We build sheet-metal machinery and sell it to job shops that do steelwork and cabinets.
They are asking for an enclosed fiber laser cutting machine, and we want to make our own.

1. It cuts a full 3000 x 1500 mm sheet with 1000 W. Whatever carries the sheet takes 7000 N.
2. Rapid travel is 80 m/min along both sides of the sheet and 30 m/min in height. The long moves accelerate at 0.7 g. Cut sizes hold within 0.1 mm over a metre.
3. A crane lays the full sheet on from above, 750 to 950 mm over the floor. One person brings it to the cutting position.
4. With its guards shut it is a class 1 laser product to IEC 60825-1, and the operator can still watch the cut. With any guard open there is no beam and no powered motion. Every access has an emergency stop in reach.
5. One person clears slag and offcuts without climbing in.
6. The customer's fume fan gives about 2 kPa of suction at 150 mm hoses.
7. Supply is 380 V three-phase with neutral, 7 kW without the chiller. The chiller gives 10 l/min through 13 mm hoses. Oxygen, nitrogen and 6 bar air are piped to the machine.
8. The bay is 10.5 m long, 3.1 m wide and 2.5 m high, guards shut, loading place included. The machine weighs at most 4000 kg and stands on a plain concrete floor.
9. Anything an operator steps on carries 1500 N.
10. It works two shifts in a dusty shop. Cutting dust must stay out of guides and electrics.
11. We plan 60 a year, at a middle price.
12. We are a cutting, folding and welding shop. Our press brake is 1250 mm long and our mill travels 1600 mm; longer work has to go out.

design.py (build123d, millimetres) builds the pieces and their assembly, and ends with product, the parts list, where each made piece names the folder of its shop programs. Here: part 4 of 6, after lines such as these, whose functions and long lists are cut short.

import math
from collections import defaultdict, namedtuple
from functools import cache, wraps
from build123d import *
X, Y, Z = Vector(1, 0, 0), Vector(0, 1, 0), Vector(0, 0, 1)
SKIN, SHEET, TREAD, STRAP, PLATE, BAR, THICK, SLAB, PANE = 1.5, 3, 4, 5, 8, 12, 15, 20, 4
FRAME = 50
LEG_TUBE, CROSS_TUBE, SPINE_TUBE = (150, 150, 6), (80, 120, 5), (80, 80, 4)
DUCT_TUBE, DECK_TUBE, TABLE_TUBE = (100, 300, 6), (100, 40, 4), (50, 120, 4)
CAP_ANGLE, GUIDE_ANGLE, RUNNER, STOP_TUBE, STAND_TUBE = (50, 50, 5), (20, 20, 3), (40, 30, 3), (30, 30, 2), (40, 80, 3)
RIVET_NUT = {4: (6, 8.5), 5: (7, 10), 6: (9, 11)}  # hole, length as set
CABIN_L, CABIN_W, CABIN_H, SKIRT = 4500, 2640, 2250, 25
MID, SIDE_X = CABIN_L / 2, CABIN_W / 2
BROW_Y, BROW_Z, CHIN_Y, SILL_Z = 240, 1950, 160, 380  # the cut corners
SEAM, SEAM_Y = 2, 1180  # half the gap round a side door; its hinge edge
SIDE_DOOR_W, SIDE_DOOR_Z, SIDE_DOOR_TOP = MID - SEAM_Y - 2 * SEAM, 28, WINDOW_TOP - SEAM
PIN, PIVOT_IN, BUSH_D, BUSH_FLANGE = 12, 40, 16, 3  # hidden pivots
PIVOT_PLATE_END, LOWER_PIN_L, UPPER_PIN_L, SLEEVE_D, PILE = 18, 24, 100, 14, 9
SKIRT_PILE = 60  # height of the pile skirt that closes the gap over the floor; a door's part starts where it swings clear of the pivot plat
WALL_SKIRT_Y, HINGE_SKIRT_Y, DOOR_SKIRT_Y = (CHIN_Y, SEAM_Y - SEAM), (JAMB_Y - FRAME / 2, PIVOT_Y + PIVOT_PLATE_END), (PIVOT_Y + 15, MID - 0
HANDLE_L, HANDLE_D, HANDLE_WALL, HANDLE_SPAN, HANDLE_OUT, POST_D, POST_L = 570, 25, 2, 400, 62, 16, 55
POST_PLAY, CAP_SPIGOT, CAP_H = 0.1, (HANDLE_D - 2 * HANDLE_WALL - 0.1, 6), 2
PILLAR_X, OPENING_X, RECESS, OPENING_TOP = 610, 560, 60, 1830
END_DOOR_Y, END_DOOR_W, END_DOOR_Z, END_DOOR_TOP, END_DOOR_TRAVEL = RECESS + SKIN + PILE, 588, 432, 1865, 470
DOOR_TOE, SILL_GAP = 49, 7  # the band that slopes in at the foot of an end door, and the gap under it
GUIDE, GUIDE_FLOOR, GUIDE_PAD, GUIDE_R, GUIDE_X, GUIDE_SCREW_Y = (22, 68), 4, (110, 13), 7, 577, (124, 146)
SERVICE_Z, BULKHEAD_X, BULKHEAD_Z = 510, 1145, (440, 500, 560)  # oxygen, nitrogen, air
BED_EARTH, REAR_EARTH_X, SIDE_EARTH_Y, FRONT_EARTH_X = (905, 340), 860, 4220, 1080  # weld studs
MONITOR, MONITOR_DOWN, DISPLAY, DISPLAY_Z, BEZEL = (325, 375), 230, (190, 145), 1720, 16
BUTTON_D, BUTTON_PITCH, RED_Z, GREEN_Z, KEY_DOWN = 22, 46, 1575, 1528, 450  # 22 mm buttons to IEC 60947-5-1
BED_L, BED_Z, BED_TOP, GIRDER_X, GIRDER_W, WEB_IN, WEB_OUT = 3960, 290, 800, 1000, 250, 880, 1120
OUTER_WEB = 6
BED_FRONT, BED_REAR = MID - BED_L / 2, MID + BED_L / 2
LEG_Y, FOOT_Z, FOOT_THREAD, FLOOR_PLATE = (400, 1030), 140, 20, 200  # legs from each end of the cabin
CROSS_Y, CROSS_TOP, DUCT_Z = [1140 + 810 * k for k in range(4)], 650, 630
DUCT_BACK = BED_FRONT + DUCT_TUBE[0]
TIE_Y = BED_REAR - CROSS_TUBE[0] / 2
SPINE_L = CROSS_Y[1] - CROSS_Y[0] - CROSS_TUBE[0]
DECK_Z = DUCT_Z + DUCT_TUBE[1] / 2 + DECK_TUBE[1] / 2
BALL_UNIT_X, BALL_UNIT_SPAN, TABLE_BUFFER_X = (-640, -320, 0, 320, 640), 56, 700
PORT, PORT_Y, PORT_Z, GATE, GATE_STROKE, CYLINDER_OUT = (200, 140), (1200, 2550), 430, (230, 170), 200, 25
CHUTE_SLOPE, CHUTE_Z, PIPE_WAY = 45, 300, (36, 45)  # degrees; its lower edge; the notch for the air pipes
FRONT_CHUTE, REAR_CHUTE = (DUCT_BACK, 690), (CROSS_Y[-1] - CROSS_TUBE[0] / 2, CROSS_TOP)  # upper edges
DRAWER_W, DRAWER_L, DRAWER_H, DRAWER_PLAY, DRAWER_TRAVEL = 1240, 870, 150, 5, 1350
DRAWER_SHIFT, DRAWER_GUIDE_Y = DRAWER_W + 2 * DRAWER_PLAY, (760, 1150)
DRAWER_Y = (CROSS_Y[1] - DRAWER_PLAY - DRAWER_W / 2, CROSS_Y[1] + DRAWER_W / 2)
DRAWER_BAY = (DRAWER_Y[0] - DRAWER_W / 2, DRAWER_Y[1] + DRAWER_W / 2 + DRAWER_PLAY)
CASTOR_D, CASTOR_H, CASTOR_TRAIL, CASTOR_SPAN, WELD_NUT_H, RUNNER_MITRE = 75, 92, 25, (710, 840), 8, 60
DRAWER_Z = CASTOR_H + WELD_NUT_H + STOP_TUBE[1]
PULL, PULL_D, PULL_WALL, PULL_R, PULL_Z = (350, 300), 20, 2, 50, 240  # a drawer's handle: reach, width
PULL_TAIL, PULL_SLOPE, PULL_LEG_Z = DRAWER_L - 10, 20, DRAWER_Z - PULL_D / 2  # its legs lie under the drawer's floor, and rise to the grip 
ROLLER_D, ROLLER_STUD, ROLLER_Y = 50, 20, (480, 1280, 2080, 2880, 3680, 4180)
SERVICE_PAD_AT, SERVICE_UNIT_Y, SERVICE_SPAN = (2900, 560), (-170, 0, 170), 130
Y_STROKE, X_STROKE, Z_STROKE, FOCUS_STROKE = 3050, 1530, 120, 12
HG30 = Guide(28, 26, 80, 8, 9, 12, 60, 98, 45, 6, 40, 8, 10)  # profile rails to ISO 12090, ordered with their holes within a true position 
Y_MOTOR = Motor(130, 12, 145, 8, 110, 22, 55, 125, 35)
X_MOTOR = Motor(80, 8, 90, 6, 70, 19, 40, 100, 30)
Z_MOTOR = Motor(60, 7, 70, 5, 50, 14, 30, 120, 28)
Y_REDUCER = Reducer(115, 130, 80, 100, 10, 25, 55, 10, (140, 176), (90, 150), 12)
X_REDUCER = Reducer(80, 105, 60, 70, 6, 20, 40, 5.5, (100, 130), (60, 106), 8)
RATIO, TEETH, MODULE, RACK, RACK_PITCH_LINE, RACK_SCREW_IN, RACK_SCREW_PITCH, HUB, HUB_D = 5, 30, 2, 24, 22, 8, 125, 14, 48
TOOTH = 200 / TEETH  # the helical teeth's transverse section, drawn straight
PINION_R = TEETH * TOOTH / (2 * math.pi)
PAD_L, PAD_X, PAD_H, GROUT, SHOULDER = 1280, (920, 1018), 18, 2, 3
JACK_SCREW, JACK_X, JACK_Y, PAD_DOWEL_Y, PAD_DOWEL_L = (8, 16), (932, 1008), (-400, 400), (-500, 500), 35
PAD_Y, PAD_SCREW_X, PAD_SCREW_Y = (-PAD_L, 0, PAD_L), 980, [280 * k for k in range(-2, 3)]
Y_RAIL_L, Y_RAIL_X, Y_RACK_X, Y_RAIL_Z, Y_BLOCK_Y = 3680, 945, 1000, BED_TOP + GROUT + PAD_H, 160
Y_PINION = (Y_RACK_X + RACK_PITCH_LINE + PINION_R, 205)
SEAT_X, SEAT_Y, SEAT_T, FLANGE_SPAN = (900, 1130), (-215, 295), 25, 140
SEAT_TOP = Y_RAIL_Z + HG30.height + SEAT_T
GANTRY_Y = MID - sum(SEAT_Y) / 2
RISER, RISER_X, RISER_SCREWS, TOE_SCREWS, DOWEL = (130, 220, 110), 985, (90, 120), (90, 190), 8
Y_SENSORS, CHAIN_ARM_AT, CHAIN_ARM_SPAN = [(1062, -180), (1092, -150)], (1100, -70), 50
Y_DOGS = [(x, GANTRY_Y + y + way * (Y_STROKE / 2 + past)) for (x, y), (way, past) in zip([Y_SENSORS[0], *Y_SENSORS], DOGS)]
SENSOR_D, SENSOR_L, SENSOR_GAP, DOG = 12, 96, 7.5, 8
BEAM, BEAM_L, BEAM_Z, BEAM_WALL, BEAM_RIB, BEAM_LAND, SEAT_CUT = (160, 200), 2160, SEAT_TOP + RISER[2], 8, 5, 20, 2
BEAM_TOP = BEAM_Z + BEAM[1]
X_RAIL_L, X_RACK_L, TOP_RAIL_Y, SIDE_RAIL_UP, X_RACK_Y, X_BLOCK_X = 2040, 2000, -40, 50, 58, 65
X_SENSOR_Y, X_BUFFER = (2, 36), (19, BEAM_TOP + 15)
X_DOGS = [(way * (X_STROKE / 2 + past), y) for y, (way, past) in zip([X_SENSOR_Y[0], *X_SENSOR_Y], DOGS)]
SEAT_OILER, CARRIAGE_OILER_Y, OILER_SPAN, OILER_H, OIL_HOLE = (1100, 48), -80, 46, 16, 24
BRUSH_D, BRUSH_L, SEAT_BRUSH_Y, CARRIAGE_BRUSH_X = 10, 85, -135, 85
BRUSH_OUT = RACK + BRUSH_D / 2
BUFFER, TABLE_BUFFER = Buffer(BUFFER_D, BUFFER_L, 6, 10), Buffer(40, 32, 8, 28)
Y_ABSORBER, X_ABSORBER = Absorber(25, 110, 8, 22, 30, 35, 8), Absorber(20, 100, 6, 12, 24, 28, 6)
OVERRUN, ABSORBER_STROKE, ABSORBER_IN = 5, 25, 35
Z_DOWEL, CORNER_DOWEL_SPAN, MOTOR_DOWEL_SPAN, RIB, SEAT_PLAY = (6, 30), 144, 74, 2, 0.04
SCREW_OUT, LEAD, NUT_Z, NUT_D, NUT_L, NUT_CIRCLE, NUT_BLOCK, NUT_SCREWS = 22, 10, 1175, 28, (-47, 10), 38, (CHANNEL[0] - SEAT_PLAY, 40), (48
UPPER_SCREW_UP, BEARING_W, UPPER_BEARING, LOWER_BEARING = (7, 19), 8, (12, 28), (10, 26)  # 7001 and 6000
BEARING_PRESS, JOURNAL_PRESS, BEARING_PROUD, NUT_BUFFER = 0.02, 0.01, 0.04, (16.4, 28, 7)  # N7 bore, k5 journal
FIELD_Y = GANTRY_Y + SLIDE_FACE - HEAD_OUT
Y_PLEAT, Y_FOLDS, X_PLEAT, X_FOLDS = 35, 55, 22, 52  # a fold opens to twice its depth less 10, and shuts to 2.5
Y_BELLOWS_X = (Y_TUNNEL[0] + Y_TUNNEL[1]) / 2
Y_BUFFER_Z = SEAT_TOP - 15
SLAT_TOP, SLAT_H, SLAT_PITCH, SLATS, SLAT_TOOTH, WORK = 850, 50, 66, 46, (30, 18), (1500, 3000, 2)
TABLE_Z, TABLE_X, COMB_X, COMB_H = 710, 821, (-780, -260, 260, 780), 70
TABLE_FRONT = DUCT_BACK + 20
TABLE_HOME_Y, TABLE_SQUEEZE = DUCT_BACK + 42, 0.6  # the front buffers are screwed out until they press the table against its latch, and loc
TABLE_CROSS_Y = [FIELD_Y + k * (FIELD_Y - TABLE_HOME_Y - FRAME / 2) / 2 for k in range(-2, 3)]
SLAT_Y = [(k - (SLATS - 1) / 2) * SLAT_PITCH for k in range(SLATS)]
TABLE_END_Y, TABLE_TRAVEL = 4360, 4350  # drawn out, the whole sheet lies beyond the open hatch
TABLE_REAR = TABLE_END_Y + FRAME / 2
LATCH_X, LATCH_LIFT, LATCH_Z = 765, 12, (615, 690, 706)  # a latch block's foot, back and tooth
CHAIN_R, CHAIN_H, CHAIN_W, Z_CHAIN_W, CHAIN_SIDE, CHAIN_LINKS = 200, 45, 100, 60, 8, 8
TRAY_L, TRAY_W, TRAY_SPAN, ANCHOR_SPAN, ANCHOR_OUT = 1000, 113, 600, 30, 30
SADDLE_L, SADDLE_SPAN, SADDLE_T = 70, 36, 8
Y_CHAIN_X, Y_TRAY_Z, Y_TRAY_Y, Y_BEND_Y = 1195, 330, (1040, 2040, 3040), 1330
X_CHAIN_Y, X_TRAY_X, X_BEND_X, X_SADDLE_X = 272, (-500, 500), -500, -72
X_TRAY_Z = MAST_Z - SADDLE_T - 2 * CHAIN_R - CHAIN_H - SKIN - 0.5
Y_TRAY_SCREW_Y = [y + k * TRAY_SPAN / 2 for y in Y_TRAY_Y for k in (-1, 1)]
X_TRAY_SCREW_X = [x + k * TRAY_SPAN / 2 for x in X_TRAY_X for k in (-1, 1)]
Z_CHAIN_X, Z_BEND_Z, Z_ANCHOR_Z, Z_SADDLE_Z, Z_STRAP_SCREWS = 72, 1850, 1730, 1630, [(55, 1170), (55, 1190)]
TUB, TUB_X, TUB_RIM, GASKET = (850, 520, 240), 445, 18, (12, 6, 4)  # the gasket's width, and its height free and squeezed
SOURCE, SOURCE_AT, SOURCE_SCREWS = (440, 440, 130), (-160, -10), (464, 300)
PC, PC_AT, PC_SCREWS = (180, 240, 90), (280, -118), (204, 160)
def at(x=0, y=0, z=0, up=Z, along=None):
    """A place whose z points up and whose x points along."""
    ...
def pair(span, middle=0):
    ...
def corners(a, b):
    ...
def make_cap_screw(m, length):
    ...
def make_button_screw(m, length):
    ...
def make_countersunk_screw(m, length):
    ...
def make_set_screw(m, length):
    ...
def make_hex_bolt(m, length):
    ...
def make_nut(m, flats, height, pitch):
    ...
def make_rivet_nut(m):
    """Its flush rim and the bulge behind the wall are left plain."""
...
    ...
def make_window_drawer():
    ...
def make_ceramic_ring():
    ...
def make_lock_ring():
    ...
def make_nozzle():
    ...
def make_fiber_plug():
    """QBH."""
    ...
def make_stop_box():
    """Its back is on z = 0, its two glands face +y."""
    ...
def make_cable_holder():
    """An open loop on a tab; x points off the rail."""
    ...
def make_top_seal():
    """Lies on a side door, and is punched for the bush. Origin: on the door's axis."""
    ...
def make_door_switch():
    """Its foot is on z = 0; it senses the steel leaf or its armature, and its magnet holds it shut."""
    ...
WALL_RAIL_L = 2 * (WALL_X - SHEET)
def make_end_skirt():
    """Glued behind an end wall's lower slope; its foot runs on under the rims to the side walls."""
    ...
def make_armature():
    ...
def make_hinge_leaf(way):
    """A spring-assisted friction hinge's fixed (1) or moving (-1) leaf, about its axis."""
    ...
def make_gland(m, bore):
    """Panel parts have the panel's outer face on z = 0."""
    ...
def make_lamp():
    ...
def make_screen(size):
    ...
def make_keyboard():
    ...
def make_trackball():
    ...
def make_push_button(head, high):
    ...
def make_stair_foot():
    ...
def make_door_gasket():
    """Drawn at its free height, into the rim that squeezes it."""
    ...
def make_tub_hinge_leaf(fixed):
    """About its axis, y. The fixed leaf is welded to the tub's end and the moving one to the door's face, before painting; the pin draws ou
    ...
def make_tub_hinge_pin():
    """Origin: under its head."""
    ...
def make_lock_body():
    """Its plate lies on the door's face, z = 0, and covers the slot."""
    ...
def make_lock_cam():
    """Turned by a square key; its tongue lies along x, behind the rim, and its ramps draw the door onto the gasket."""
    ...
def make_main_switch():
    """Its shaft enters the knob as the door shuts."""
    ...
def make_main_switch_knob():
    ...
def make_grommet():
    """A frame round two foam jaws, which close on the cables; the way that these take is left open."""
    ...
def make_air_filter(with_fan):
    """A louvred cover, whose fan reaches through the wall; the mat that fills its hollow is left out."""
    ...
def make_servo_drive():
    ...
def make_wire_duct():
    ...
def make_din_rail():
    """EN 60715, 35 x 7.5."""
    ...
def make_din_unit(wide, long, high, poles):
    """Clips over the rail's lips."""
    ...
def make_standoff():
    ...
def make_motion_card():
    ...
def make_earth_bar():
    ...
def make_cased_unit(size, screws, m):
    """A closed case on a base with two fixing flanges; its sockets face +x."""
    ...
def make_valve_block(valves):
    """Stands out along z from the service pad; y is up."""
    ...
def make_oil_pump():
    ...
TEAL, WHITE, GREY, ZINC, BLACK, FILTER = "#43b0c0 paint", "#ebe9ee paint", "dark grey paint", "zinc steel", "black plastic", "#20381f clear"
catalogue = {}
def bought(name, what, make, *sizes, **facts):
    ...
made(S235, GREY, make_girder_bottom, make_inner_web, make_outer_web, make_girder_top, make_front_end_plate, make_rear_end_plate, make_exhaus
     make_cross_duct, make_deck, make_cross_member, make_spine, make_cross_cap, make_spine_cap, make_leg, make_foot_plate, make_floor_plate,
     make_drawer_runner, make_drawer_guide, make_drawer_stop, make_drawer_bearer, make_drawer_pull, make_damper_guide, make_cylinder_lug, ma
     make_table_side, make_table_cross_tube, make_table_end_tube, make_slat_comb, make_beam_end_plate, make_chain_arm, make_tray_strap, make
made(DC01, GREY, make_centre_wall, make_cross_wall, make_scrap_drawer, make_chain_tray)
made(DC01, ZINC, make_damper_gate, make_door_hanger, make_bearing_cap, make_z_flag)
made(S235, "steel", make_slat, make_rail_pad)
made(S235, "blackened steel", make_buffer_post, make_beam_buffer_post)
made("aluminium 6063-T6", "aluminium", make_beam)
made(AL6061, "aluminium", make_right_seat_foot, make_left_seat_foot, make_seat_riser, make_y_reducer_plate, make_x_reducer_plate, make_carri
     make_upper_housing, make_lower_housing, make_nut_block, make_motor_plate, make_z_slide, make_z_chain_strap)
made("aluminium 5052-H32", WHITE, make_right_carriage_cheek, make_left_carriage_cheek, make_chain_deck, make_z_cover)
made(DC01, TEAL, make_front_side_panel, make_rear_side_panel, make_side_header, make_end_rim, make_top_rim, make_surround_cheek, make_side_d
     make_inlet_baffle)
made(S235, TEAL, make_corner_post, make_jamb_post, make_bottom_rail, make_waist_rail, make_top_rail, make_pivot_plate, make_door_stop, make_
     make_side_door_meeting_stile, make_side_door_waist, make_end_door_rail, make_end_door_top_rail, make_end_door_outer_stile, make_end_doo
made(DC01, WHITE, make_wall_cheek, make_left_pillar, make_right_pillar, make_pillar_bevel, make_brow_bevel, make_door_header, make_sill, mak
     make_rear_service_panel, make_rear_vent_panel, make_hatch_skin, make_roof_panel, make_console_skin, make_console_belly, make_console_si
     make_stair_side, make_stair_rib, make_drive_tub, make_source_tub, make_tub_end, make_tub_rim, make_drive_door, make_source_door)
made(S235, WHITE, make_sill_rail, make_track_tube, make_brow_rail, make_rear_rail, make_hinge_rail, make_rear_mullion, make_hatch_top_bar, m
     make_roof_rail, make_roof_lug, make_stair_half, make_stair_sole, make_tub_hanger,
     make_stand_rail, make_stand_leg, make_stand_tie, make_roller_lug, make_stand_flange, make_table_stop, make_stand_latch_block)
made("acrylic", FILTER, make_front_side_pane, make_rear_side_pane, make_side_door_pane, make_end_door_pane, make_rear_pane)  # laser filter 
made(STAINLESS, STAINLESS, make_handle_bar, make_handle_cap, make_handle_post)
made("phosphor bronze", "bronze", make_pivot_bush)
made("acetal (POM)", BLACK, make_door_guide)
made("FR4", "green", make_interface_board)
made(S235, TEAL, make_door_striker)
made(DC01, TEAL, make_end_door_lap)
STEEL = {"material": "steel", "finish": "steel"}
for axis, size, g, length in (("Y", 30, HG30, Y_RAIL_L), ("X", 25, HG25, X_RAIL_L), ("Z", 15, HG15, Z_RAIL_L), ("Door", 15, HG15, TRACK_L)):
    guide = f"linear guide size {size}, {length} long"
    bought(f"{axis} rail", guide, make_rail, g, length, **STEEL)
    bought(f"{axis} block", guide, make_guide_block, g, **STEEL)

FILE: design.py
for axis, m, r, rack, watts, grams in (("Y", Y_MOTOR, Y_REDUCER, (PAD_L, len(PAD_Y)), "850 W 5.4 Nm", (4600, 1200, 5200, 1800)),
                                       ("X", X_MOTOR, X_REDUCER, (X_RACK_L, 1), "750 W 2.4 Nm", (2100, 600, 1900, 700))):
    unit = f"AC servo motor 220 V {watts} with absolute encoder, on a {RATIO}:1 planetary reducer with taper roller output bearings"
    bought(f"{axis} motor", unit, make_motor, m, material="aluminium", finish="black paint", grams=grams[0])
    bought(f"{axis} rotor", unit, make_rotor, m, **STEEL, grams=grams[1])
    bought(f"{axis} reducer", unit, make_reducer, r, m, **STEEL, grams=grams[2])
    bought(f"{axis} reducer output", unit, make_reducer_output, r, m, **STEEL, grams=grams[3])
    rack_set = f"ground rack and pinion set, module {MODULE}, {TEETH} teeth, {rack[1]} x {rack[0]}"
    bought(f"{axis} rack", rack_set, make_rack, *rack, material="steel", finish="blackened steel")
    bought(f"{axis} pinion", rack_set, make_pinion, r.shaft, **STEEL)
Z_SERVO, BALL_SCREW = "AC servo motor 220 V 400 W 1.27 Nm with absolute encoder and 24 V brake", f"ball screw 16 x {LEAD} with flanged nut"
bought("Z motor", Z_SERVO, make_motor, Z_MOTOR, material="aluminium", finish="black paint", grams=1400)
bought("Z rotor", Z_SERVO, make_rotor, Z_MOTOR, **STEEL, grams=350)
bought("Ball screw", BALL_SCREW, make_ball_screw, **STEEL)
bought("Ball nut", BALL_SCREW, make_ball_nut, **STEEL)
bought("Screw lock nut", "ball screw lock nut M12 x 1 with locking screw", make_screw_lock_nut, **STEEL)
bought("Nut buffer", "polyurethane buffer ring 16 x 28 x 7", make_ring, *NUT_BUFFER, material="rubber", finish="black rubber")
bought("Coupling", "disc clamp coupling 10 x 14", make_coupling, material="aluminium", finish="aluminium")
bought("Thrust bearing inner", "angular contact ball bearing 7001", make_ring, UPPER_BEARING[0], 17, BEARING_W, **STEEL)
bought("Thrust bearing outer", "angular contact ball bearing 7001", make_ring, 17.1, UPPER_BEARING[1], BEARING_W, **STEEL)
bought("Foot bearing inner", "BEARING 6000", make_ring, LOWER_BEARING[0], 15.1, BEARING_W)
bought("Foot bearing outer", "BEARING 6000", make_ring, 15.2, LOWER_BEARING[1], BEARING_W)
HEAD = "fiber laser cutting head 1.5 kW, F100 / F125, with 24 V focus motor and capacitive height sensor"
bought("Head body", HEAD, make_head_body, material="aluminium", finish="black anodised aluminium", grams=2100)
bought("Lens carrier", HEAD, make_lens_carrier, material="brass", finish="brass", grams=90)
bought("Window drawer", HEAD, make_window_drawer, material="aluminium", finish="aluminium", grams=80)
bought("Ceramic ring", HEAD, make_ceramic_ring, material="ceramic", finish="white plastic", grams=20)
bought("Lock ring", HEAD, make_lock_ring, **STEEL, grams=50)
bought("Nozzle", HEAD, make_nozzle, material="copper", finish="copper", grams=25)
bought("Fiber plug", HEAD, make_fiber_plug, **STEEL, grams=200)
bought("Height amplifier", "preamplifier for the capacitive height sensor, 24 V", make_height_amplifier, material="aluminium", finish="black anodised aluminium", grams=60)
bought("Y bellows", f"flame-resistant folding bellows, {Y_FOLDS} folds of {Y_PLEAT}, from 145 to 3300 long", make_y_bellows, material="fabric", finish="black fabric", grams=1800)
bought("X bellows", f"flame-resistant folding bellows, {X_FOLDS} folds of {X_PLEAT}, from 135 to 1770 long", make_x_bellows, material="fabric", finish="black fabric", grams=1400)
Y_SADDLE_Y = GANTRY_Y + CHAIN_ARM_AT[1]
for axis, width, fixed, moving, grams in (("Y", CHAIN_W, Y_TRAY_SCREW_Y[3] - Y_BEND_Y, Y_SADDLE_Y - Y_BEND_Y, 3400), ("X", CHAIN_W, X_TRAY_SCREW_X[2] - X_BEND_X, X_SADDLE_X - X_BEND_X, 2500),
                                          ("Z", Z_CHAIN_W, Z_BEND_Z - Z_ANCHOR_Z, Z_BEND_Z - Z_SADDLE_Z, 1100)):
    chain = f"drag chain {CHAIN_H} x {width}, radius {CHAIN_R}, for {axis}"
    bought(f"{axis} chain", chain, make_chain, width, fixed - ANCHOR_OUT, moving + SADDLE_L / 2, axis == "Z", material="PA6", finish=BLACK, grams=grams)
    bought(f"{axis} chain end", chain, make_chain_saddle, width, material="steel", finish=ZINC, grams=150)
bought("Buffer", "rubber buffer 25 x 20, M6 stud", make_buffer, BUFFER, material="rubber", finish="black rubber")
bought("Table buffer", "NBR rubber buffer 40 x 32, M8 stud, 57 J", make_buffer, TABLE_BUFFER, material="rubber", finish="black rubber")
ARMATURE = "magnet armature 25 x 3, bonded to a rubber mount 25 x 20, M6 stud"
bought("Armature mount", ARMATURE, make_buffer, BUFFER, material="rubber", finish="black rubber")
bought("Armature", ARMATURE, make_armature, material="steel", finish=ZINC)
for axis, a, joules in (("Y", Y_ABSORBER, 140), ("X", X_ABSORBER, 50)):
    bought(f"{axis} absorber", f"hydraulic shock absorber M{a.m} x 1.5, stroke {ABSORBER_STROKE}, {joules} J", make_shock_absorber, a, material="steel", finish="blackened steel")
    bought(f"{axis} absorber nut", f"shock absorber lock nut M{a.m} x 1.5", make_nut, a.m, a.nut, 8, 1.5, material="steel", finish="blackened steel")
bought("Limit sensor", "inductive proximity sensor M12, 4 mm range, 24 V", make_sensor, material="brass", finish="chrome", grams=45)
bought("Levelling foot", "levelling foot M20, 100 pad", make_levelling_foot, material="steel", finish=ZINC)
bought("Stair foot", "levelling foot M10, 38 pad", make_stair_foot, material="steel", finish=BLACK)
bought("Damper cylinder", f"air cylinder 25 x {GATE_STROKE}, ISO 6432", make_cylinder, material="aluminium", finish="aluminium", grams=320)
bought("Damper rod", f"air cylinder 25 x {GATE_STROKE}, ISO 6432", make_piston_rod, **STEEL, grams=220)
bought("Nose nut", "cylinder nose nut M22 x 1.5", make_nut, 22, 32, 11, 1.5, material="steel", finish=ZINC)
bought("Rod nut", "ISO4035 M10x1.25", make_nut, 10, 16, 5, 1.25)
bought("Table roller", "flanged track roller 50, M20 stud, with needle bearing", make_table_roller, **STEEL)
bought("Roller nut", "weld nut M20 x 1.5", make_nut, ROLLER_STUD, 30, 20, 1.5, **STEEL)
bought("Weld nut", "weld nut M10", make_nut, 10, 17, WELD_NUT_H, 1.5, **STEEL)
CASTOR = f"swivel castor {CASTOR_D}, cast iron wheel, 100 kg, M10 stud"
bought("Castor fork", CASTOR, make_castor_fork, material="steel", finish=ZINC, grams=220)
bought("Castor wheel", CASTOR, make_castor_wheel, material="cast iron", finish="blackened steel", grams=380)
bought("Pad grout", "pourable epoxy machine grout", make_pad_grout, material="resin", finish="grey plastic", grams=430)
bought("Ball unit", "flanged ball transfer unit 25", make_ball_unit, material="steel", finish=ZINC, grams=190)
bought("Latch body", "weld-in spring index plunger 10", make_plunger_body, **STEEL)
bought("Latch pin", "weld-in spring index plunger 10", make_plunger_pin, material="steel", finish=BLACK, grams=70)
bought("Work sheet", "steel sheet 3000 x 1500 x 2", make_work_sheet, **STEEL, prop=True)
bought("Door switch", "inductive safety switch 24 V, two channels, with 60 N holding magnet", make_door_switch, material="PA6", finish="red plastic", grams=110)
# Level, the hatch weighs 25 Nm against its four hinges' 18 of spring and 12 of friction. Shut, springs and weight lift with 21 Nm against friction and two magnets, 42 Nm.
HINGE = "torque hinge 3 Nm with 4.5 Nm lift-assist spring and 90 degree stop"
bought("Hinge fixed leaf", HINGE, make_hinge_leaf, 1, material="zinc", finish=BLACK)
bought("Hinge moving leaf", HINGE, make_hinge_leaf, -1, material="zinc", finish=BLACK)
for name, size in (("Side seal", ((-PILE, 0), 2 * SEAM, (SIDE_DOOR_Z, SIDE_DOOR_TOP))), ("End seal", (2 * SEAM, PILE, (SILL_Z + SILL_GAP, END_DOOR_TOP))),
                   ("Sill seal", (2 * GUIDE_X - GUIDE[0], PILE, (0, SILL_GAP))), ("Pillar seal", (PILE, (RECESS - 2, END_DOOR_Y), (SILL_Z + GUIDE[1] + 1, OPENING_TOP))),
                   ("Hatch seal", (WALL_RAIL_L, PILE, 2 * SEAM)), ("Hatch foot seal", (WALL_RAIL_L, (0, PILE), (0, PILE))),
                   ("Wall skirt", ((0, PILE), WALL_SKIRT_Y[1] - WALL_SKIRT_Y[0], (0, SKIRT_PILE))), ("Door skirt", ((0, PILE), DOOR_SKIRT_Y[1] - DOOR_SKIRT_Y[0], (0, SKIRT_PILE))),
                   ("Hinge skirt", ((-7, 0), HINGE_SKIRT_Y[1] - HINGE_SKIRT_Y[0], (0, SKIRT - PLATE)))):
    bought(name, f"self-adhesive light-tight pile strip, as {name.lower()}", make_strip, *size, material="felt", finish="black felt")
bought("Top seal", "self-adhesive light-tight pile strip, as top seal", make_top_seal, material="felt", finish="black felt")
bought("End skirt", "self-adhesive light-tight pile strip, as end skirt", make_end_skirt, material="felt", finish="black felt")
bought("Cabinet gasket", f"self-adhesive closed-cell EPDM foam gasket {GASKET[0]} x {GASKET[1]}", make_door_gasket, material="foam", finish="black rubber")
for leaf in ("fixed", "moving"):
    bought(f"Cabinet hinge {leaf} leaf", "weld-on cabinet hinge 80, with loose pin and 90 degree stop", make_tub_hinge_leaf, leaf == "fixed", material="steel", finish=WHITE)
bought("Cabinet hinge pin", "loose pin 6 x 80 of the cabinet hinge", make_tub_hinge_pin, material="steel", finish=ZINC)
LOCK = "sealed quarter-turn cabinet lock on a plate, with friction ring, 7 square key"
bought("Lock body", LOCK, make_lock_body, material="zinc", finish=BLACK)
bought("Lock cam", LOCK, make_lock_cam, material="steel", finish=ZINC)
bought("Main switch", "main switch, 4 poles, 400 V 32 A, with terminal shrouds", make_main_switch, material="PA6", finish=BLACK, grams=180)
bought("Main switch knob", "lockable door-coupling knob for the main switch", make_main_switch_knob, material="PA6", finish="red plastic")
bought("Supply gland", "cable gland M32", make_gland, 32, 14.2, material="PA6", finish=BLACK)
bought("Bulkhead", "bulkhead hose fitting M16", make_gland, 16, 8.2, material="brass", finish="brass")
bought("Water bulkhead", "bulkhead hose fitting M25, 13 bore hose", make_gland, 25, 16.2, material="brass", finish="brass")
bought("Alarm gland", "cable gland M16", make_gland, 16, 6.2, material="PA6", finish=BLACK)
bought("Lamp", "sealed LED lamp 24 V 20 W", make_lamp, material="PC", finish="white plastic", grams=700)
bought("Monitor", "panel monitor 17 inch, 24 V 25 W", make_screen, MONITOR, material="ABS", finish="#33301f plastic", grams=3200)
bought("Status display", "panel display 7 inch, 24 V 5 W", make_screen, DISPLAY, material="ABS", finish="#33301f plastic", grams=500)
bought("Keyboard", "sealed adhesive-backed keyboard, USB", make_keyboard, material="ABS", finish="#6a6a66 plastic", grams=350)
bought("Trackball", "sealed adhesive-backed trackball, USB", make_trackball, material="ABS", finish=BLACK, grams=130)
bought("Red button", "push button 22 mm, 24 V, red", make_push_button, 32, 14, material="PA6", finish="#d0402e plastic", grams=35)
bought("Green button", "push button 22 mm, 24 V, green", make_push_button, 30, 10, material="PA6", finish="#5fa855 plastic", grams=35)
bought("Emergency stop", "emergency stop button 22 mm, two channels, 24 V", make_push_button, 40, 30, material="PA6", finish="#d0402e plastic", grams=55)
bought("Stop box", "emergency stop button in a sealed box, two channels, 24 V", make_stop_box, material="PC", finish="yellow plastic", grams=180)
bought("Panel nut", "panel nut M22 x 1", make_nut, BUTTON_D, 27, 5, 1, material="PA6", finish=BLACK)
bought("Gland nut", "lock nut M32 x 1.5", make_nut, 32, 38, 6, 1.5, material="PA6", finish=BLACK)
bought("Bulkhead nut", "lock nut M16 x 1.5", make_nut, 16, 20, 5, 1.5, material="brass", finish="brass")
bought("Water bulkhead nut", "lock nut M25 x 1.5", make_nut, 25, 30, 6, 1.5, material="brass", finish="brass")
bought("Cable holder", "screw-on cable holder 44 x 52", make_cable_holder, material="PA6", finish=BLACK)
bought("Grommet", "self-adhesive cable entry grommet 100 x 40 with foam jaws, IP54", make_grommet, material="rubber", finish="black rubber")
bought("Beam grommet", "adhesive edge grommet 40", make_round_grommet, material="rubber", finish="black rubber")
bought("Fan", "filter fan 150, 24 V 12 W, IP54", make_air_filter, True, material="ABS", finish="grey plastic", grams=400)
bought("Air filter", "outlet filter 150, IP54", make_air_filter, False, material="ABS", finish="grey plastic", grams=150)
bought("Servo drive", "servo drive 220 V 1 kW, 7.6 A rated, 18 A peak, safe torque off", make_servo_drive, material="ABS", finish=BLACK, grams=1500)
bought("Wire duct", "slotted wire duct 40 x 60", make_wire_duct, material="PVC", finish="grey plastic")
bought("Din rail", "DIN rail 35 x 7.5", make_din_rail, material="steel", finish=ZINC)
DIN_UNITS = {"Main breaker": ("circuit breaker, 4 poles, 400 V 32 A", (72, 85, 72, 4), 470, "white"),
             "Drive breaker": ("circuit breaker, 3 poles, 400 V 16 A", (54, 85, 72, 3), 350, "white"),
             "Source breaker": ("circuit breaker, 2 poles, 230 V 20 A", (36, 85, 72, 2), 240, "white"),
             "Control breaker": ("circuit breaker, 1 pole, 230 V 6 A", (18, 85, 72, 1), 120, "white"),
             "Contactor": ("contactor, 3 poles and mirror contact, 400 V 25 A, coil 24 V", (45, 85, 95, 3), 520, "dark grey"),
             "Safety relay": ("safety relay, two channels, 24 V, with instant and 0.3 s delayed contacts", (22.5, 100, 115, 6), 240, "yellow"),
             "Focus driver": ("focus motor driver 24 V 2 A", (25, 85, 72, 3), 120, "dark grey"),
             "Power supply": ("power supply 230 V to 24 V 10 A", (63, 125, 114, 4), 900, "grey"),
             "Terminals": ("terminal strip, 20 x 4 mm2", (120, 70, 48, 20), 220, "grey")}
for name, (what, size, grams, colour) in DIN_UNITS.items():
    bought(name, what + ", DIN rail clip", make_din_unit, *size, material="PA6", finish=colour + " plastic", grams=grams)
bought("Standoff", "hexagon standoff M3 x 10", make_standoff, material="brass", finish="brass")
bought("Motion card", "4-axis laser motion controller with height and focus control, 0-10 V outputs and 16 inputs, 24 V 15 W", make_motion_card, material="ABS", finish="#1d5fa8 plastic", grams=450)
bought("Earth bar", "earth bar, 12 ways", make_earth_bar, material="brass", finish="brass")
bought("Laser source", "fiber laser source 1000 W, 1070 nm, 230 V 3.4 kW, water-cooled", make_cased_unit, SOURCE, SOURCE_SCREWS, 6, material="steel", finish="#2c3c5e paint", grams=32000)
bought("Computer", "fanless industrial PC 24 V 60 W", make_cased_unit, PC, PC_SCREWS, 5, material="aluminium", finish="black paint", grams=3000)
bought("Gas valves", "gas valve block: oxygen, nitrogen, proportional valve, pressure switch, 24 V", make_valve_block, 3, material="aluminium", finish="aluminium", grams=1400)
bought("Air valves", "manifold of four 5/2 solenoid valves, 24 V", make_valve_block, 4, material="aluminium", finish="aluminium", grams=900)
bought("Oil pump", "timed oil pump 1 l with level switch, 24 V", make_oil_pump, material="PC", finish="#c9a23a plastic", grams=2000)
for name, outlets in (("Oiler", 3), ("Carriage oiler", 5)):
    bought(name, f"oil distributor with {outlets} metered outlets", make_oiler, outlets, material="brass", finish="brass")
bought("Oil brush", "oiling brush 10 on an M12 x 1 stem", make_oil_brush, material="brass", finish="brass", grams=50)
for m in RIVET_NUT:
    bought(f"Rivet nut M{m}", f"flush knurled rivet nut M{m}", make_rivet_nut, m, material="steel", finish=ZINC)
bought("Nut M20", "ISO4032 M20", make_nut, 20, 30, 18, 2.5)
bought("Earth stud", "weld-on earth stud M6", make_earth_stud, **STEEL)
bought("Toothed washer", "toothed lock washer M6, DIN 6798 A", make_ring, 6.4, 11, 0.7, material="steel", finish=ZINC)
bought("Earth nut", "ISO4032 M6", make_nut, 6, 10, 5.2, 1)
bought("Nut M8", "ISO4032 M8", make_nut, 8, 13, 6.8, 1.25)
bought("Nut M10", "ISO4032 M10", make_nut, 10, 16, 8.4, 1.5)
bought("Thin nut M12", "ISO4035 M12x1", make_nut, 12, 18, 6, 1)
bought("Washer M8", "ISO7089 M8", make_ring, 8.4, 16, 1.6)
bought("Limit dog", "ISO4017 M8x10", make_hex_bolt, DOG, 10)
bought("Set screw", "ISO4026 M8x8", make_set_screw, *SET_SCREW)
bought("Pivot set screw", "ISO4026 M4x12", make_set_screw, *PIVOT_SET_SCREW)
bought("Jack screw", "ISO4026 M8x16", make_set_screw, *JACK_SCREW)
bought("Pad dowel", "ISO2338 8x35", make_dowel, DOWEL, PAD_DOWEL_L)
bought("Z dowel", "ISO2338 6x30", make_dowel, *Z_DOWEL)
bought("Beam dowel", "ISO2338 8x30", make_dowel, DOWEL, 30)
bought("Lower pivot pin", "ISO2338 12x24", make_dowel, PIN, LOWER_PIN_L)
bought("Upper pivot pin", "headed pin 12 x 100, ISO 2341", make_headed_pin, PIN, UPPER_PIN_L, **STEEL)
SCREWS = {"Cap": ("ISO4762", make_cap_screw), "Button": ("ISO7380", make_button_screw), "Countersunk": ("ISO10642", make_countersunk_screw)}


def shape(name):
    return catalogue[name][0]()


def listed(name):
    """A piece's entry in the product; a bought unit names its threads, a made piece those with a lock nut."""
    entry = dict(catalogue[name][1])
    holes = [h for h in shape(name).holes if h.pitch and ("bought" in entry or h.d in (SENSOR_D, FOOT_THREAD, Y_ABSORBER.m))]
    threads = [{"male": h.use == "male", "d": h.d, "pitch": h.pitch, "from": list(h.at), "to": list(h.at - h.out * h.depth)} for h in holes]
    if threads and not entry.get("bought", "").startswith("ISO"):
        entry["threads"] = threads
    return entry


# ================================================================ Assembly: each step places copies, and notes their body, joins and way in
TURN = at(0, CABIN_L, 0, along=-X)  # the far half of the cabin is the near half, turned round
places, bodies, joins, joints, stops, couples, drives = defaultdict(list), defaultdict(list, frame=[]), [], [], [], [], []
reamed_together = []
benches, body_of = [[]], {}  # the steps of the machine, and of what is being built aside


def kind(copy):
    return copy.rpartition("-")[0]


def place_of(copy):
    return places[kind(copy)][int(copy.rpartition("-")[2]) - 1]


def twin(place, way, own):
    """A place and its mirror image across the cabin's middle, for a piece that is symmetric along its own axis."""
    plane, middle = Plane(place), Vector(0, MID, 0)
    flip = lambda v, axis="": (v - way * 2 * v.dot(way)) * (-1 if axis == own else 1)
    return [place, Plane(flip(plane.origin - middle) + middle, flip(plane.x_dir, "x"), flip(plane.z_dir, "z")).location]


def turned(place, way):
    return Plane(place).from_local_coords(way) - place.position


@cache
def extent(copy):
    box, plane = shape(kind(copy)).bounding_box(optimal=False), Plane(place_of(copy))
    ends = [tuple(plane.from_local_coords((x, y, z))) for x in (box.min.X, box.max.X) for y in (box.min.Y, box.max.Y) for z in (box.min.Z, box.max.Z)]
    return [(min(v), max(v)) for v in zip(*ends)]


def step(copies, way, travel):
    moves = {"in_place": way} if isinstance(way, str) else {"path": [list(move) for move in way]} if isinstance(way, list) else {"from": list(way), "travel": travel}
    benches[-1].append({"put": list(copies), **moves})


def holes_in(copies, use, side=None):
    """Each hole for that use: its copy, the place where a head lies, and the way out. side picks the end of a hole that has two."""
    for copy in copies:
        for hole in (h for h in shape(kind(copy)).holes if h.use == use):
            mouth, out = Plane(place_of(copy)).from_local_coords(hole.at), turned(place_of(copy), hole.out)
            if side is not None and out.dot(side) < 0:
                mouth, out = mouth - out * hole.depth, -out
            yield copy, at(*(mouth - out * (hole.sink[1] if hole.sink else 0)), up=out), tuple(round(v, 6) for v in out)


def set_rivet_nuts(copies, side):
    for m in RIVET_NUT:
        seats = defaultdict(list)
        for copy, spot, out in holes_in(copies, f"rivet nut {m}", side):
            seats[out].append((copy, spot))
        for out, found in seats.items():
            nuts = put(f"Rivet nut M{m}", *[spot for _, spot in found], way=Vector(out), travel=20, body=body_of[copies[0]])
            joins.extend([nut, copy, "crimp"] for nut, (copy, _) in zip(nuts, found))


def put(name, *spots, way=Z, travel=300, body="frame", also=False, nuts_from=None, **joined):
    """Places copies, and sets their rivet nuts. also: in one step with the last ones. weld, glue, press and so on name the pieces that they are joined to where they meet."""
    copies = [f"{name}-{len(places[name]) + k + 1}" for k in range(len(spots))]
    places[name] += spots
    for how, kinds in joined.items():
        others = [c for c in body_of if kind(c) in kinds.split(", ") and (body_of[c] == body or "bellows" in name)]
        joins.extend([a, b, how] for a in copies for b in others if all(p[0] < q[1] + 2 and q[0] < p[1] + 2 for p, q in zip(extent(a), extent(b))))
    body_of.update(dict.fromkeys(copies, body))
    bodies[body] += copies
    if also:
        benches[-1][-1]["put"] = benches[-1][-1]["put"] + copies
    else:
        step(copies, way, travel)
    set_rivet_nuts(copies, nuts_from)
    return copies


def aside():
    benches.append([])


def bring(group, way=Z, travel=300):
    steps = benches.pop()
    benches[-1].append({"group": group, "steps": steps})
    step(["@" + group], way, travel)


def screw_name(head, m, length):
    name, (standard, make) = f"{head} screw M{m}x{length}", SCREWS[head]
    bought(name, f"{standard} M{m}x{length}", make, m, length)
    return name


def fasten(copies, m, length, use="screw", head="Cap", side=None, via=(), clear=30):
    """A screw, set with thread locker, in each of the copies' holes for that use. via: the moves of their way in."""
    seats = defaultdict(list)
    for copy, spot, out in holes_in(copies, use, side):
        seats[out, body_of[copy]].append(spot)
    for (out, body), spots in seats.items():
        put(screw_name(head, m, length), *spots, way=[Vector(out) * (length + clear), *via] if via else Vector(out), travel=length + clear, body=body)


def joint(name, how, on, where, axis, span=None, **more):
    joints.append({"name": name, "type": how, "on": on, "moves": name, "at": list(where), "axis": list(axis), **({"range": list(span)} if span else {}), **more})


def stop(name, value, a, b):
    stops.append({"joint": name, "at": value, "between": [a, b]})


def both(x, y, z, **turn):
    return [at(x, y, z, **turn), at(-x, y, z, **turn)]


def last(name):
    return f"{name}-{len(places[name])}"


def fit_earth_stud(spot, on, body="frame"):
    """The lead's lug lies on the stud's bare collar, under the washer."""
    moves = {"way": turned(spot, Z), "travel": 30, "body": body}
    put("Earth stud", spot, **moves, weld=on)
    put("Toothed washer", spot * Pos(0, 0, 3), **moves)
    put("Earth nut", spot * Pos(0, 0, 3.7), **moves)


def fit_absorbers(axis, body, *mouths):
    put(f"{axis} absorber", *mouths, way=turned(mouths[0], Z), travel=60, body=body)
    put(f"{axis} absorber nut", *mouths, way=turned(mouths[0], Z), travel=130, body=body)


def damper_places():
    return [at(s * WEB_IN, y, PORT_Z, up=-Z * s, along=-X * s) for s in (1, -1) for y in PORT_Y]

def weld_bed():
    """Two plate girders that are also the extraction ducts, tied by tubes."""
    peak, ridge = (CAP_ANGLE[0] + CAP_ANGLE[2]) / math.sqrt(2), {"up": X, "along": -Y - Z}
    put("Floor plate", *[at(x, y, 0) for x in pair(2 * GIRDER_X) for end in LEG_Y for y in (end, CABIN_L - end)])
    aside()
    put("Girder bottom", *both(GIRDER_X, MID, BED_Z + PLATE / 2))
    put("Inner web", *both(WEB_IN + PLATE / 2, MID, WEB_Z[0]), travel=600, weld="Girder bottom")
    for side in (1, -1):
        put("Roller nut", *[at(side * (WEB_IN + PLATE), y, TABLE_Z - ROLLER_D / 2, up=X * side) for y in ROLLER_Y], way=X * side, weld="Inner web")
    for wall in damper_places():
        edge, middle = GATE[1] / 2 + GUIDE_ANGLE[2] + 1, GATE_STROKE / 2
        put("Damper guide", wall * Pos(GUIDE_ANGLE[0], middle, -edge) * Rot(0, 0, 180), wall * Pos(GUIDE_ANGLE[0], middle, edge) * Rot(0, 180, 0), way=turned(wall, X), weld="Inner web")
        put("Cylinder lug", wall * Pos(0, GATE[0] / 2 + ROD_OUT, 0), way=turned(wall, X), weld="Inner web")
    put("Cross duct", at(0, DUCT_BACK - DUCT_TUBE[0] / 2, DUCT_Z), way=-Y, weld="Inner web")
    for name, edge, along in (("Front chute", FRONT_CHUTE, X), ("Rear chute", REAR_CHUTE, -X)):
        put(name, at(0, *edge, along=along) * Rot(-CHUTE_SLOPE, 0, 0), travel=600, weld="Inner web, Cross duct")
    put("Centre wall", at(), travel=600, weld="Front chute, Rear chute")
    put("Cross wall", *twin(at(0, CROSS_Y[1]), X, "y"), travel=600, weld="Inner web, Centre wall")
    put("Cross member", *[at(0, y, CROSS_TOP - CROSS_TUBE[1] / 2) for y in (*CROSS_Y, TIE_Y)], weld="Inner web, Cross wall")
    spines = [y - (SPINE_L + CROSS_TUBE[0]) / 2 for y in CROSS_Y]
    put("Spine", *[at(0, y, CROSS_TOP - SPINE_TUBE[1] / 2) for y in spines], weld="Cross member, Cross duct, Centre wall")
    put("Cross cap", *[at(0, y, CROSS_TOP + peak, **ridge) for y in CROSS_Y], weld="Cross member")
    put("Spine cap", *[at(0, y, CROSS_TOP + peak, up=Y, along=X - Z) for y in spines], weld="Spine")
    put("Latch block", at(LATCH_X, TABLE_END_Y), way=Y, weld="Cross member")
    put("Outer web", *both(WEB_OUT - OUTER_WEB / 2, MID, WEB_Z[0]), travel=600, weld="Girder bottom")
    put("Girder top", *twin(at(GIRDER_X, MID, BED_TOP - THICK / 2), X, "z"), weld="Inner web, Outer web")
    put("Deck", at(0, DUCT_BACK - DUCT_TUBE[0] / 2, DECK_Z), weld="Cross duct")
    for name, y, out in (("Front end plate", BED_FRONT, -Y), ("Rear end plate", BED_REAR, Y)):
        put(name, *both(GIRDER_X, y + out.Y * PLATE / 2, BED_Z), way=out, weld="Girder top, Girder bottom, Outer web, Inner web")
    put("Exhaust spigot", *both(GIRDER_X, BED_REAR + PLATE, SERVICE_Z, up=Y), way=Y, weld="Rear end plate")
    put("Tray bracket", *[at(WEB_OUT, y, Y_TRAY_Z) for y in Y_TRAY_SCREW_Y], way=X, weld="Outer web")
    put("Service pad", at(WEB_OUT, *SERVICE_PAD_AT), way=X, weld="Outer web")
    fit_earth_stud(at(BED_EARTH[0], BED_REAR + PLATE, BED_EARTH[1], up=Y), "Rear end plate")
    put("Drawer runner", *[at(0, y, BED_Z - RUNNER[0] / 2, along=along) for y, along in zip(DRAWER_BAY, (-Y, Y))], way=-Z, weld="Girder bottom")
    put("Drawer guide", *twin(at(STOP_TUBE[0] / 2 + DRAWER_L + DRAWER_PLAY / 2, sum(DRAWER_GUIDE_Y) / 2, BED_Z - RUNNER[0] / 2), X, "y"), way=-Z, weld="Girder bottom")
    put("Drawer stop", at(0, sum(DRAWER_BAY) / 2, BED_Z - RUNNER[0] - STOP_TUBE[1] / 2), way=-Z, weld="Drawer runner, Centre wall")
    legs = [turn * spot for turn in (Location(), TURN) for y in LEG_Y for spot in twin(at(GIRDER_X, y, FOOT_Z), Y, "y")]
    put("Leg", *legs, way=-Z, weld="Girder bottom")
    put("Foot plate", *legs, way=-Z, weld="Leg")
    put("Nut M20", *[leg * Pos(0, 0, -SLAB - 18) for leg in legs], way=-Z)
    put("Levelling foot", *[leg * Pos(0, 0, SLAB - FOOT_Z) for leg in legs], way=-Z, rests="Floor plate")
    bring("bed")


def fit_dampers():
    for k, wall in enumerate(damper_places()):
        name, inward = f"damper {k + 1}", turned(wall, X)
        nose = at(*(wall * Pos(CYLINDER_OUT, GATE[0] / 2 + ROD_OUT)).position, up=Y, along=-Z)
        between_members = Y * (CROSS_Y[k % 2] + 400 - nose.position.Y)
        parts = put("Damper cylinder", nose, way=[inward * 200, between_members, Z * 700]) + put("Damper rod", nose, body=name, also=True)
        put("Nose nut", nose * at(z=-PLATE, up=-Z), way=[-Y * 260, inward * 100])
        put("Rod nut", nose * at(z=-ROD_OUT), way=[-Y * 40, inward * 100], body=name)
        put("Damper gate", wall, way=[-Y * (GATE[0] + 10), inward * 300], body=name)
        put("Rod nut", wall * at(CYLINDER_OUT, GATE[0] / 2 - SKIN, 0, up=-Y), way=[-Y * 40, inward * 100, Z * 700], body=name)
        joint(name, "slide", "frame", nose.position, Y, (0, GATE_STROKE))
        drives.append({"joint": name, "by": parts, "rated": 220, "peak": 245, "speed": 300})  # pulling, at 6 bar


def build_drawer(name, spot):
    on, feet = {"body": name, "way": -Z}, [spot * Pos(x, y) for x, y in corners(*CASTOR_SPAN)]
    aside()
    drawer, = put("Scrap drawer", spot * Pos(0, 0, DRAWER_Z), **on)
    put("Drawer bearer", *[spot * Pos(0, y, DRAWER_Z - STOP_TUBE[1] / 2) for y in pair(CASTOR_SPAN[1])], **on, weld="Scrap drawer")
    put("Drawer pull", spot * Pos(DRAWER_L / 2, 0, PULL_LEG_Z), **on, weld="Scrap drawer")
    put("Weld nut", *[foot * Pos(0, 0, CASTOR_H) for foot in feet], **on, weld="Drawer bearer")
    put("Castor fork", *feet, **on)
    put("Castor wheel", *feet, body=name, also=True)
    return drawer


def fit_drawers():
    """They run on the floor. The rear one of a side comes straight out; the front one, which stands behind a leg, is drawn along into its place and out the same way."""
    for side, wall in ((1, "far"), (-1, "near")):
        front, rear = (f"{wall} drawer {k}" for k in (1, 2))
        doors, out = {f"{wall} door {k}": 90 for k in (1, 2)}, X * side * (DRAWER_TRAVEL + 200)
        spots = [at(side * (STOP_TUBE[0] + DRAWER_L) / 2, y, along=X * side) for y in DRAWER_Y]
        drawer = build_drawer(front, spots[0])
        bring(front, [Y * (DRAWER_W + DRAWER_PLAY), out])
        stop(front, 0, drawer, "Drawer runner-1")
        stop(front, DRAWER_SHIFT, drawer, "Drawer runner-2")
        stop(rear, 0, build_drawer(rear, spots[1]), "Drawer stop-1")
        bring(rear, [out])
        joint(front, "slide", "frame", spots[0].position + Z * PULL_Z, Y, (0, DRAWER_SHIFT), lifts_off=True, after={**doors, rear: DRAWER_TRAVEL})
        joint(rear, "slide", "frame", spots[1].position + Z * PULL_Z, X * side, (0, DRAWER_TRAVEL), comes_out=True, lifts_off=True, after=doors)


def fit_rail_pads():
    """Levelled and lined up on their jack screws against a straight edge, and bedded in grout, which fills their holes round the dowels too."""
    spots = [spot for y in PAD_Y for spot in twin(at(GIRDER_X, MID + y, BED_TOP + GROUT), X, "y")]
    pads = [put("Rail pad", spot)[0] for spot in spots]
    put("Pad dowel", *[seat * Pos(0, 0, -PAD_DOWEL_L) for _, seat, _ in holes_in(pads, "dowel")], travel=60, press="Girder top")
    put("Jack screw", *[Pos(seat.position.X, seat.position.Y, BED_TOP + JACK_SCREW[1]) for _, seat, _ in holes_in(pads, "jack")], travel=40)
    fasten(pads, 10, 25)
    for spot, pad in zip(spots, pads):
        joins.append([*put("Pad grout", spot, way="poured", glue="Girder top"), pad, "glue"])


def fit_bed():
    for name, y in zip(("Gas valves", "Air valves", "Oil pump"), SERVICE_UNIT_Y):
        fasten(put(name, at(WEB_OUT + PLATE, SERVICE_PAD_AT[0] + y, SERVICE_PAD_AT[1], up=X), way=X), 6, 12)
    fit_dampers()
    for side in (1, -1):
        put("Table roller", *[at(side * WEB_IN, y, TABLE_Z - ROLLER_D / 2, up=-X * side) for y in ROLLER_Y], way=-X * side, travel=60)
    for x in pair(2 * TABLE_BUFFER_X):
        aside()
        put("Table buffer", at(x, TABLE_HOME_Y + TABLE_SQUEEZE - TABLE_BUFFER.long, TABLE_Z + FRAME / 2, up=Y))
        put("Nut M8", at(x, DUCT_BACK, TABLE_Z + FRAME / 2, up=Y), way=-Y, travel=60)
        bring(last("Table buffer").lower(), Y, 60)
    fasten(put("Ball unit", *[at(x, DUCT_BACK - DUCT_TUBE[0] / 2, DECK_Z + DECK_TUBE[1] / 2) for x in BALL_UNIT_X]), 6, 16)
    fit_drawers()
    fit_rail_pads()
    put("Limit dog", *[spot for x, y in Y_DOGS for spot in both(x, y, BED_TOP)], travel=50)
    fasten(put("Y rail", *both(Y_RAIL_X, MID, Y_RAIL_Z, along=Y)), 8, 25)
    fasten(put("Y rack", *twin(at(Y_RACK_X, MID, Y_RAIL_Z, along=-Y), X, "x")), 6, 30)
    for name, y, out in (("Front end plate", BED_FRONT, Y), ("Rear end plate", BED_REAR, -Y)):
        put("Buffer post", *both(GIRDER_X, y, Y_BUFFER_Z, up=out), way=out, travel=60)
        fasten([f"{name}-{k}" for k in (1, 2)], Y_ABSORBER.screw, 25, side=-out)
        fit_absorbers("Y", "frame", *both(GIRDER_X, y + out.Y * Y_POST_L, Y_BUFFER_Z, up=out))


def fit_handle(face, out, along, body):
    """A welded bar handle whose posts stand on face."""
    bar = at(*(face + out * HANDLE_OUT), up=out, along=along)
    aside()
    put("Handle bar", bar, body=body)
    put("Handle post", *[bar * Pos(x, 0, -HANDLE_OUT) for x in pair(HANDLE_SPAN)], way=-out, body=body, weld="Handle bar")
    for end in (1, -1):
        put("Handle cap", bar * at(end * (HANDLE_L / 2 - CAP_H), up=X * end), way=along * end, body=body, weld="Handle bar")
    bring(body + " handle", out)


def fit_table():
    on, z = {"body": "table"}, TABLE_Z + FRAME / 2
    aside()
    put("Table side", *both(TABLE_X + TABLE_TUBE[0] / 2, TABLE_FRONT, TABLE_Z + TABLE_TUBE[1] / 2), **on)
    put("Table cross tube", *[at(0, y, z) for y in TABLE_CROSS_Y], **on, weld="Table side")
    end = put("Table end tube", at(0, TABLE_END_Y, z), **on, weld="Table side")
    put("Slat comb", *[at(x, FIELD_Y, TABLE_Z + FRAME) for x in COMB_X], **on, weld="Table cross tube")
    latch = at(LATCH_X, TABLE_END_Y, TABLE_Z + FRAME)
    put("Latch body", latch, **on, weld="Table end tube")
    put("Latch pin", latch, body="table latch", also=True)
    fit_handle(Vector(0, TABLE_REAR, z), Y, X, "table")
    fasten(end, 8, 20, side=-Y, clear=60)
    bring("table", travel=400)
    slats = put("Slat", *[at(0, FIELD_Y + y, SLAT_TOP - SLAT_H) for y in SLAT_Y], **on, rests="Slat comb")
    sheet, = put("Work sheet", at(0, FIELD_Y, SLAT_TOP), **on)
    joins.extend([sheet, slat, "rests"] for slat in slats[::15])
    joint("table", "slide", "frame", (TABLE_X + 25, FIELD_Y, TABLE_Z), Y, (0, TABLE_TRAVEL), lifts_off=True, after={"hatch": 90, "table latch": LATCH_LIFT}, holds_by=["Latch pin-1", "Latch block-1"])
    joint("table latch", "slide", "table", latch.position, Z, (0, LATCH_LIFT), holds_by="hand")  # its own spring returns it
    stop("table", 0, "Table cross tube-1", "Table buffer-1")


def over(x, y, z, **turn):
    """A place on the gantry; y counts from the beam's middle."""
    return at(x, GANTRY_Y + y, z, **turn)


def fit_stems(name, body, seat, *spots):
    """Sensors and brushes screw through a plate, and are locked on its top."""
    put(name, *spots, body=body, travel=130)
    put("Thin nut M12", *[Pos(spot.position.X, spot.position.Y, seat) for spot in spots], body=body, travel=60)


def fit_rack_drive(axis, name, body, rack, plate, plugs, m, r, travel_way):
    """Motor, reducer and pinion go onto their plate on the bench, and are lowered into mesh as one."""
    on_rack = Plane(place_of(rack)).to_local_coords(plate.position)
    phase = place_of(rack) * Pos(on_rack.X, on_rack.Y, 0.5) * Rot(0, 0, -math.degrees(on_rack.X / PINION_R))
    seat = Vector(plate.position.X, plate.position.Y, reducer_face(r, place_of(rack).position.Z))
    case, face = at(*seat, along=plugs), at(*(seat + Z * r.length), along=plugs)
    aside()
    put(f"{axis} reducer plate", plate, body=body)
    put(f"{axis} reducer", case, body=body)
    output, = put(f"{axis} reducer output", phase * Pos(0, 0, seat.Z - phase.position.Z), body=name + " pinion", also=True)
    stator, = put(f"{axis} motor", face, body=body, also=True)
    rotor, = put(f"{axis} rotor", face, body=name + " rotor", also=True)
    fasten([last(f"{axis} reducer plate")], r.screw, 25 if r.screw == 10 else 20)
    fasten([stator], m.screw, 25 if m.screw == 8 else 20)
    pinion, = put(f"{axis} pinion", phase, way=-Z, body=name + " pinion")
    put("Set screw", phase * at(0, r.shaft / 2 + KEY[r.shaft][1] + SET_SCREW[1], RACK + HUB / 2, up=Y), way=turned(phase, Y), travel=40, body=name + " pinion")
    bring(name + " drive")
    slots = [plate * Pos(x, y, THICK) for x, y in corners(*r.slots)]
    put("Washer M8", *slots, body=body, travel=60)
    put(screw_name("Cap", 8, 30), *[spot * Pos(0, 0, 1.6) for spot in slots], body=body, travel=60)
    joint(name + " pinion", "hinge", body, phase.position, Z)
    joint(name + " rotor", "hinge", body, face.position, Z)
    couples.append({"follows": name + " pinion", "drive": body, "ratio": -360 / (TEETH * TOOTH) * round(turned(place_of(rack), X).dot(travel_way)), "between": [pinion, rack], "unit": True})
    couples.append({"follows": name + " rotor", "drive": name + " pinion", "ratio": RATIO, "between": [rotor, output], "unit": True})
    return [stator, rotor]


def fit_gantry():
    on = {"body": "gantry"}
    joint("gantry", "slide", "frame", (Y_RAIL_X, GANTRY_Y, Y_RAIL_Z + HG30.h / 2), Y, pair(Y_STROKE))
    for y in pair(2 * Y_BLOCK_Y, GANTRY_Y)[::-1]:
        put("Y block", *both(Y_RAIL_X, y, Y_RAIL_Z, along=Y), way=[Y * (BED_FRONT + 70 - y), Z * 300], **on)
    for side, name in ((1, "Right seat foot"), (-1, "Left seat foot")):
        aside()
        foot = put(name, over(side * Y_RAIL_X, 0, SEAT_TOP), **on)
        put("Seat riser", over(side * RISER_X, 0, SEAT_TOP), **on)
        fasten(foot, 10, 30, "riser")
        for y, along in zip(SEAT_Y, (-X, X)):
            fasten(put("Bellows flange", over(side * Y_BELLOWS_X, y, Y_BUFFER_Z, along=along), way=Y * along.X, **on), 6, 12)
        fasten(put("Oiler", over(side * SEAT_OILER[0], SEAT_OILER[1], SEAT_TOP, along=-Y * side), **on), 5, 25)
        bring(name.lower())
        fasten(foot, 8, 25, "block")
        fit_stems("Limit sensor", "gantry", SEAT_TOP, *[over(side * x, y, BED_TOP + SENSOR_GAP) for x, y in Y_SENSORS])
        fit_stems("Oil brush", "gantry", SEAT_TOP, over(side * (Y_RACK_X + BRUSH_OUT), SEAT_BRUSH_Y, Y_RAIL_Z))
    fasten(put("Chain tray", at(Y_CHAIN_X, Y_TRAY_Y[0], Y_TRAY_Z, along=Y), at(Y_CHAIN_X, Y_TRAY_Y[2], Y_TRAY_Z, along=Y), way=X), 5, 8, "first", "Button")
    fasten(["Chain tray-1", "Chain tray-2"], 5, 8, "second", "Button")
    fasten(put("Chain tray", at(Y_CHAIN_X, Y_TRAY_Y[1], Y_TRAY_Z, along=Y), way=X), 5, 8, "first", "Button")
    chain = put("Y chain", at(Y_CHAIN_X, Y_BEND_Y, Y_TRAY_Z + SKIN + CHAIN_H / 2 + CHAIN_R, along=Y), way=[Z * 40, X * 300])
    put("Y chain end", at(Y_CHAIN_X, Y_SADDLE_Y, Y_SADDLE_Z, along=Y), **on, also=True)
    fasten(chain, 5, 10, head="Button")
    arm = put("Chain arm", at(SEAT_X[1], Y_SADDLE_Y, SEAT_TOP), **on)
    fasten(arm, 6, 12, "seat")
    fasten(arm, 6, 10, "saddle")
    beam = put("Beam", over(0, 0, BEAM_Z), **on)
    put("Beam dowel", *both(RISER_X, GANTRY_Y + TOE_SCREWS[1] / 2, BEAM_Z + TOE - 30), travel=60, **on, press="Beam, Seat riser")
    fasten(beam, 10, 30)
    motors = []
    for side, name, rack in ((1, "right", "Y rack-1"), (-1, "left", "Y rack-2")):
        motors += fit_rack_drive("Y", name, "gantry", rack, over(side * Y_PINION[0], Y_PINION[1], SEAT_TOP), X * side, Y_MOTOR, Y_REDUCER, Y)
    drives.append({"joint": "gantry", "by": motors[:2], "rated": 1600, "peak": 4100, "speed": 1333})
    put("Limit dog", *[over(x, y, BEAM_TOP) for x, y in X_DOGS], travel=50, **on)
    fasten(put("X rail", over(0, TOP_RAIL_Y, BEAM_TOP - SEAT_CUT), **on), 6, 25)
    fasten(put("X rail", over(0, SEAT_CUT - BEAM[0] / 2, BEAM_Z + SIDE_RAIL_UP, up=-Y), way=-Y, **on), 6, 25)
    fasten(put("X rack", over(0, X_RACK_Y, BEAM_TOP - SEAT_CUT), **on), 6, 30)
    for side in (1, -1):
        put("X block", *[rail * Pos(side * X_BLOCK_X, 0, 0) for rail in places["X rail"]], way=X * side, travel=BEAM_L / 2 + 100, body="carriage")
        aside()
        plate = put("Beam end plate", over(side * (BEAM_L + STRAP) / 2, 0, BEAM_Z), **on)
        put("Beam grommet", over(side * (BEAM_L / 2 + STRAP), BEAM_CABLE_WAY[0], BEAM_Z + BEAM_CABLE_WAY[1], up=X * side), way=X * side, **on, glue="Beam end plate")
        put("Beam buffer post", over(side * BEAM_L / 2, *X_BUFFER, up=-X * side), way=-X * side, **on)
        fasten(plate, X_ABSORBER.screw, 16, "post", side=X * side)
        fit_absorbers("X", "gantry", over(side * (BEAM_L / 2 - X_POST_L), *X_BUFFER, up=-X * side))
        bring(f"beam end {1 if side > 0 else 2}", X * side)
        fasten(plate, 6, 16, side=X * side)
    fasten(put("Tray strap", *[over(x, BEAM[0] / 2, BEAM_Z) for x in X_TRAY_SCREW_X], way=Y, **on), 6, 12)
    trays = [put("Chain tray", over(x, X_CHAIN_Y, X_TRAY_Z), **on)[0] for x in X_TRAY_X]
    fasten(trays[:1], 5, 8, "first", "Button")
    fasten(trays, 5, 8, "second", "Button")


def pin_together(copies, other):
    """Lined up and screwed tight, the two pieces are drilled and reamed as one, pinned, and stay a pair."""
    reamed_together.append([kind(copies[0]), other])
    for copy, seat, out in holes_in(copies, "dowel"):
        put("Z dowel", seat * Pos(0, 0, -Z_DOWEL[1]), way=Vector(out), travel=50, body=body_of[copy], press=f"{kind(copy)}, {other}")
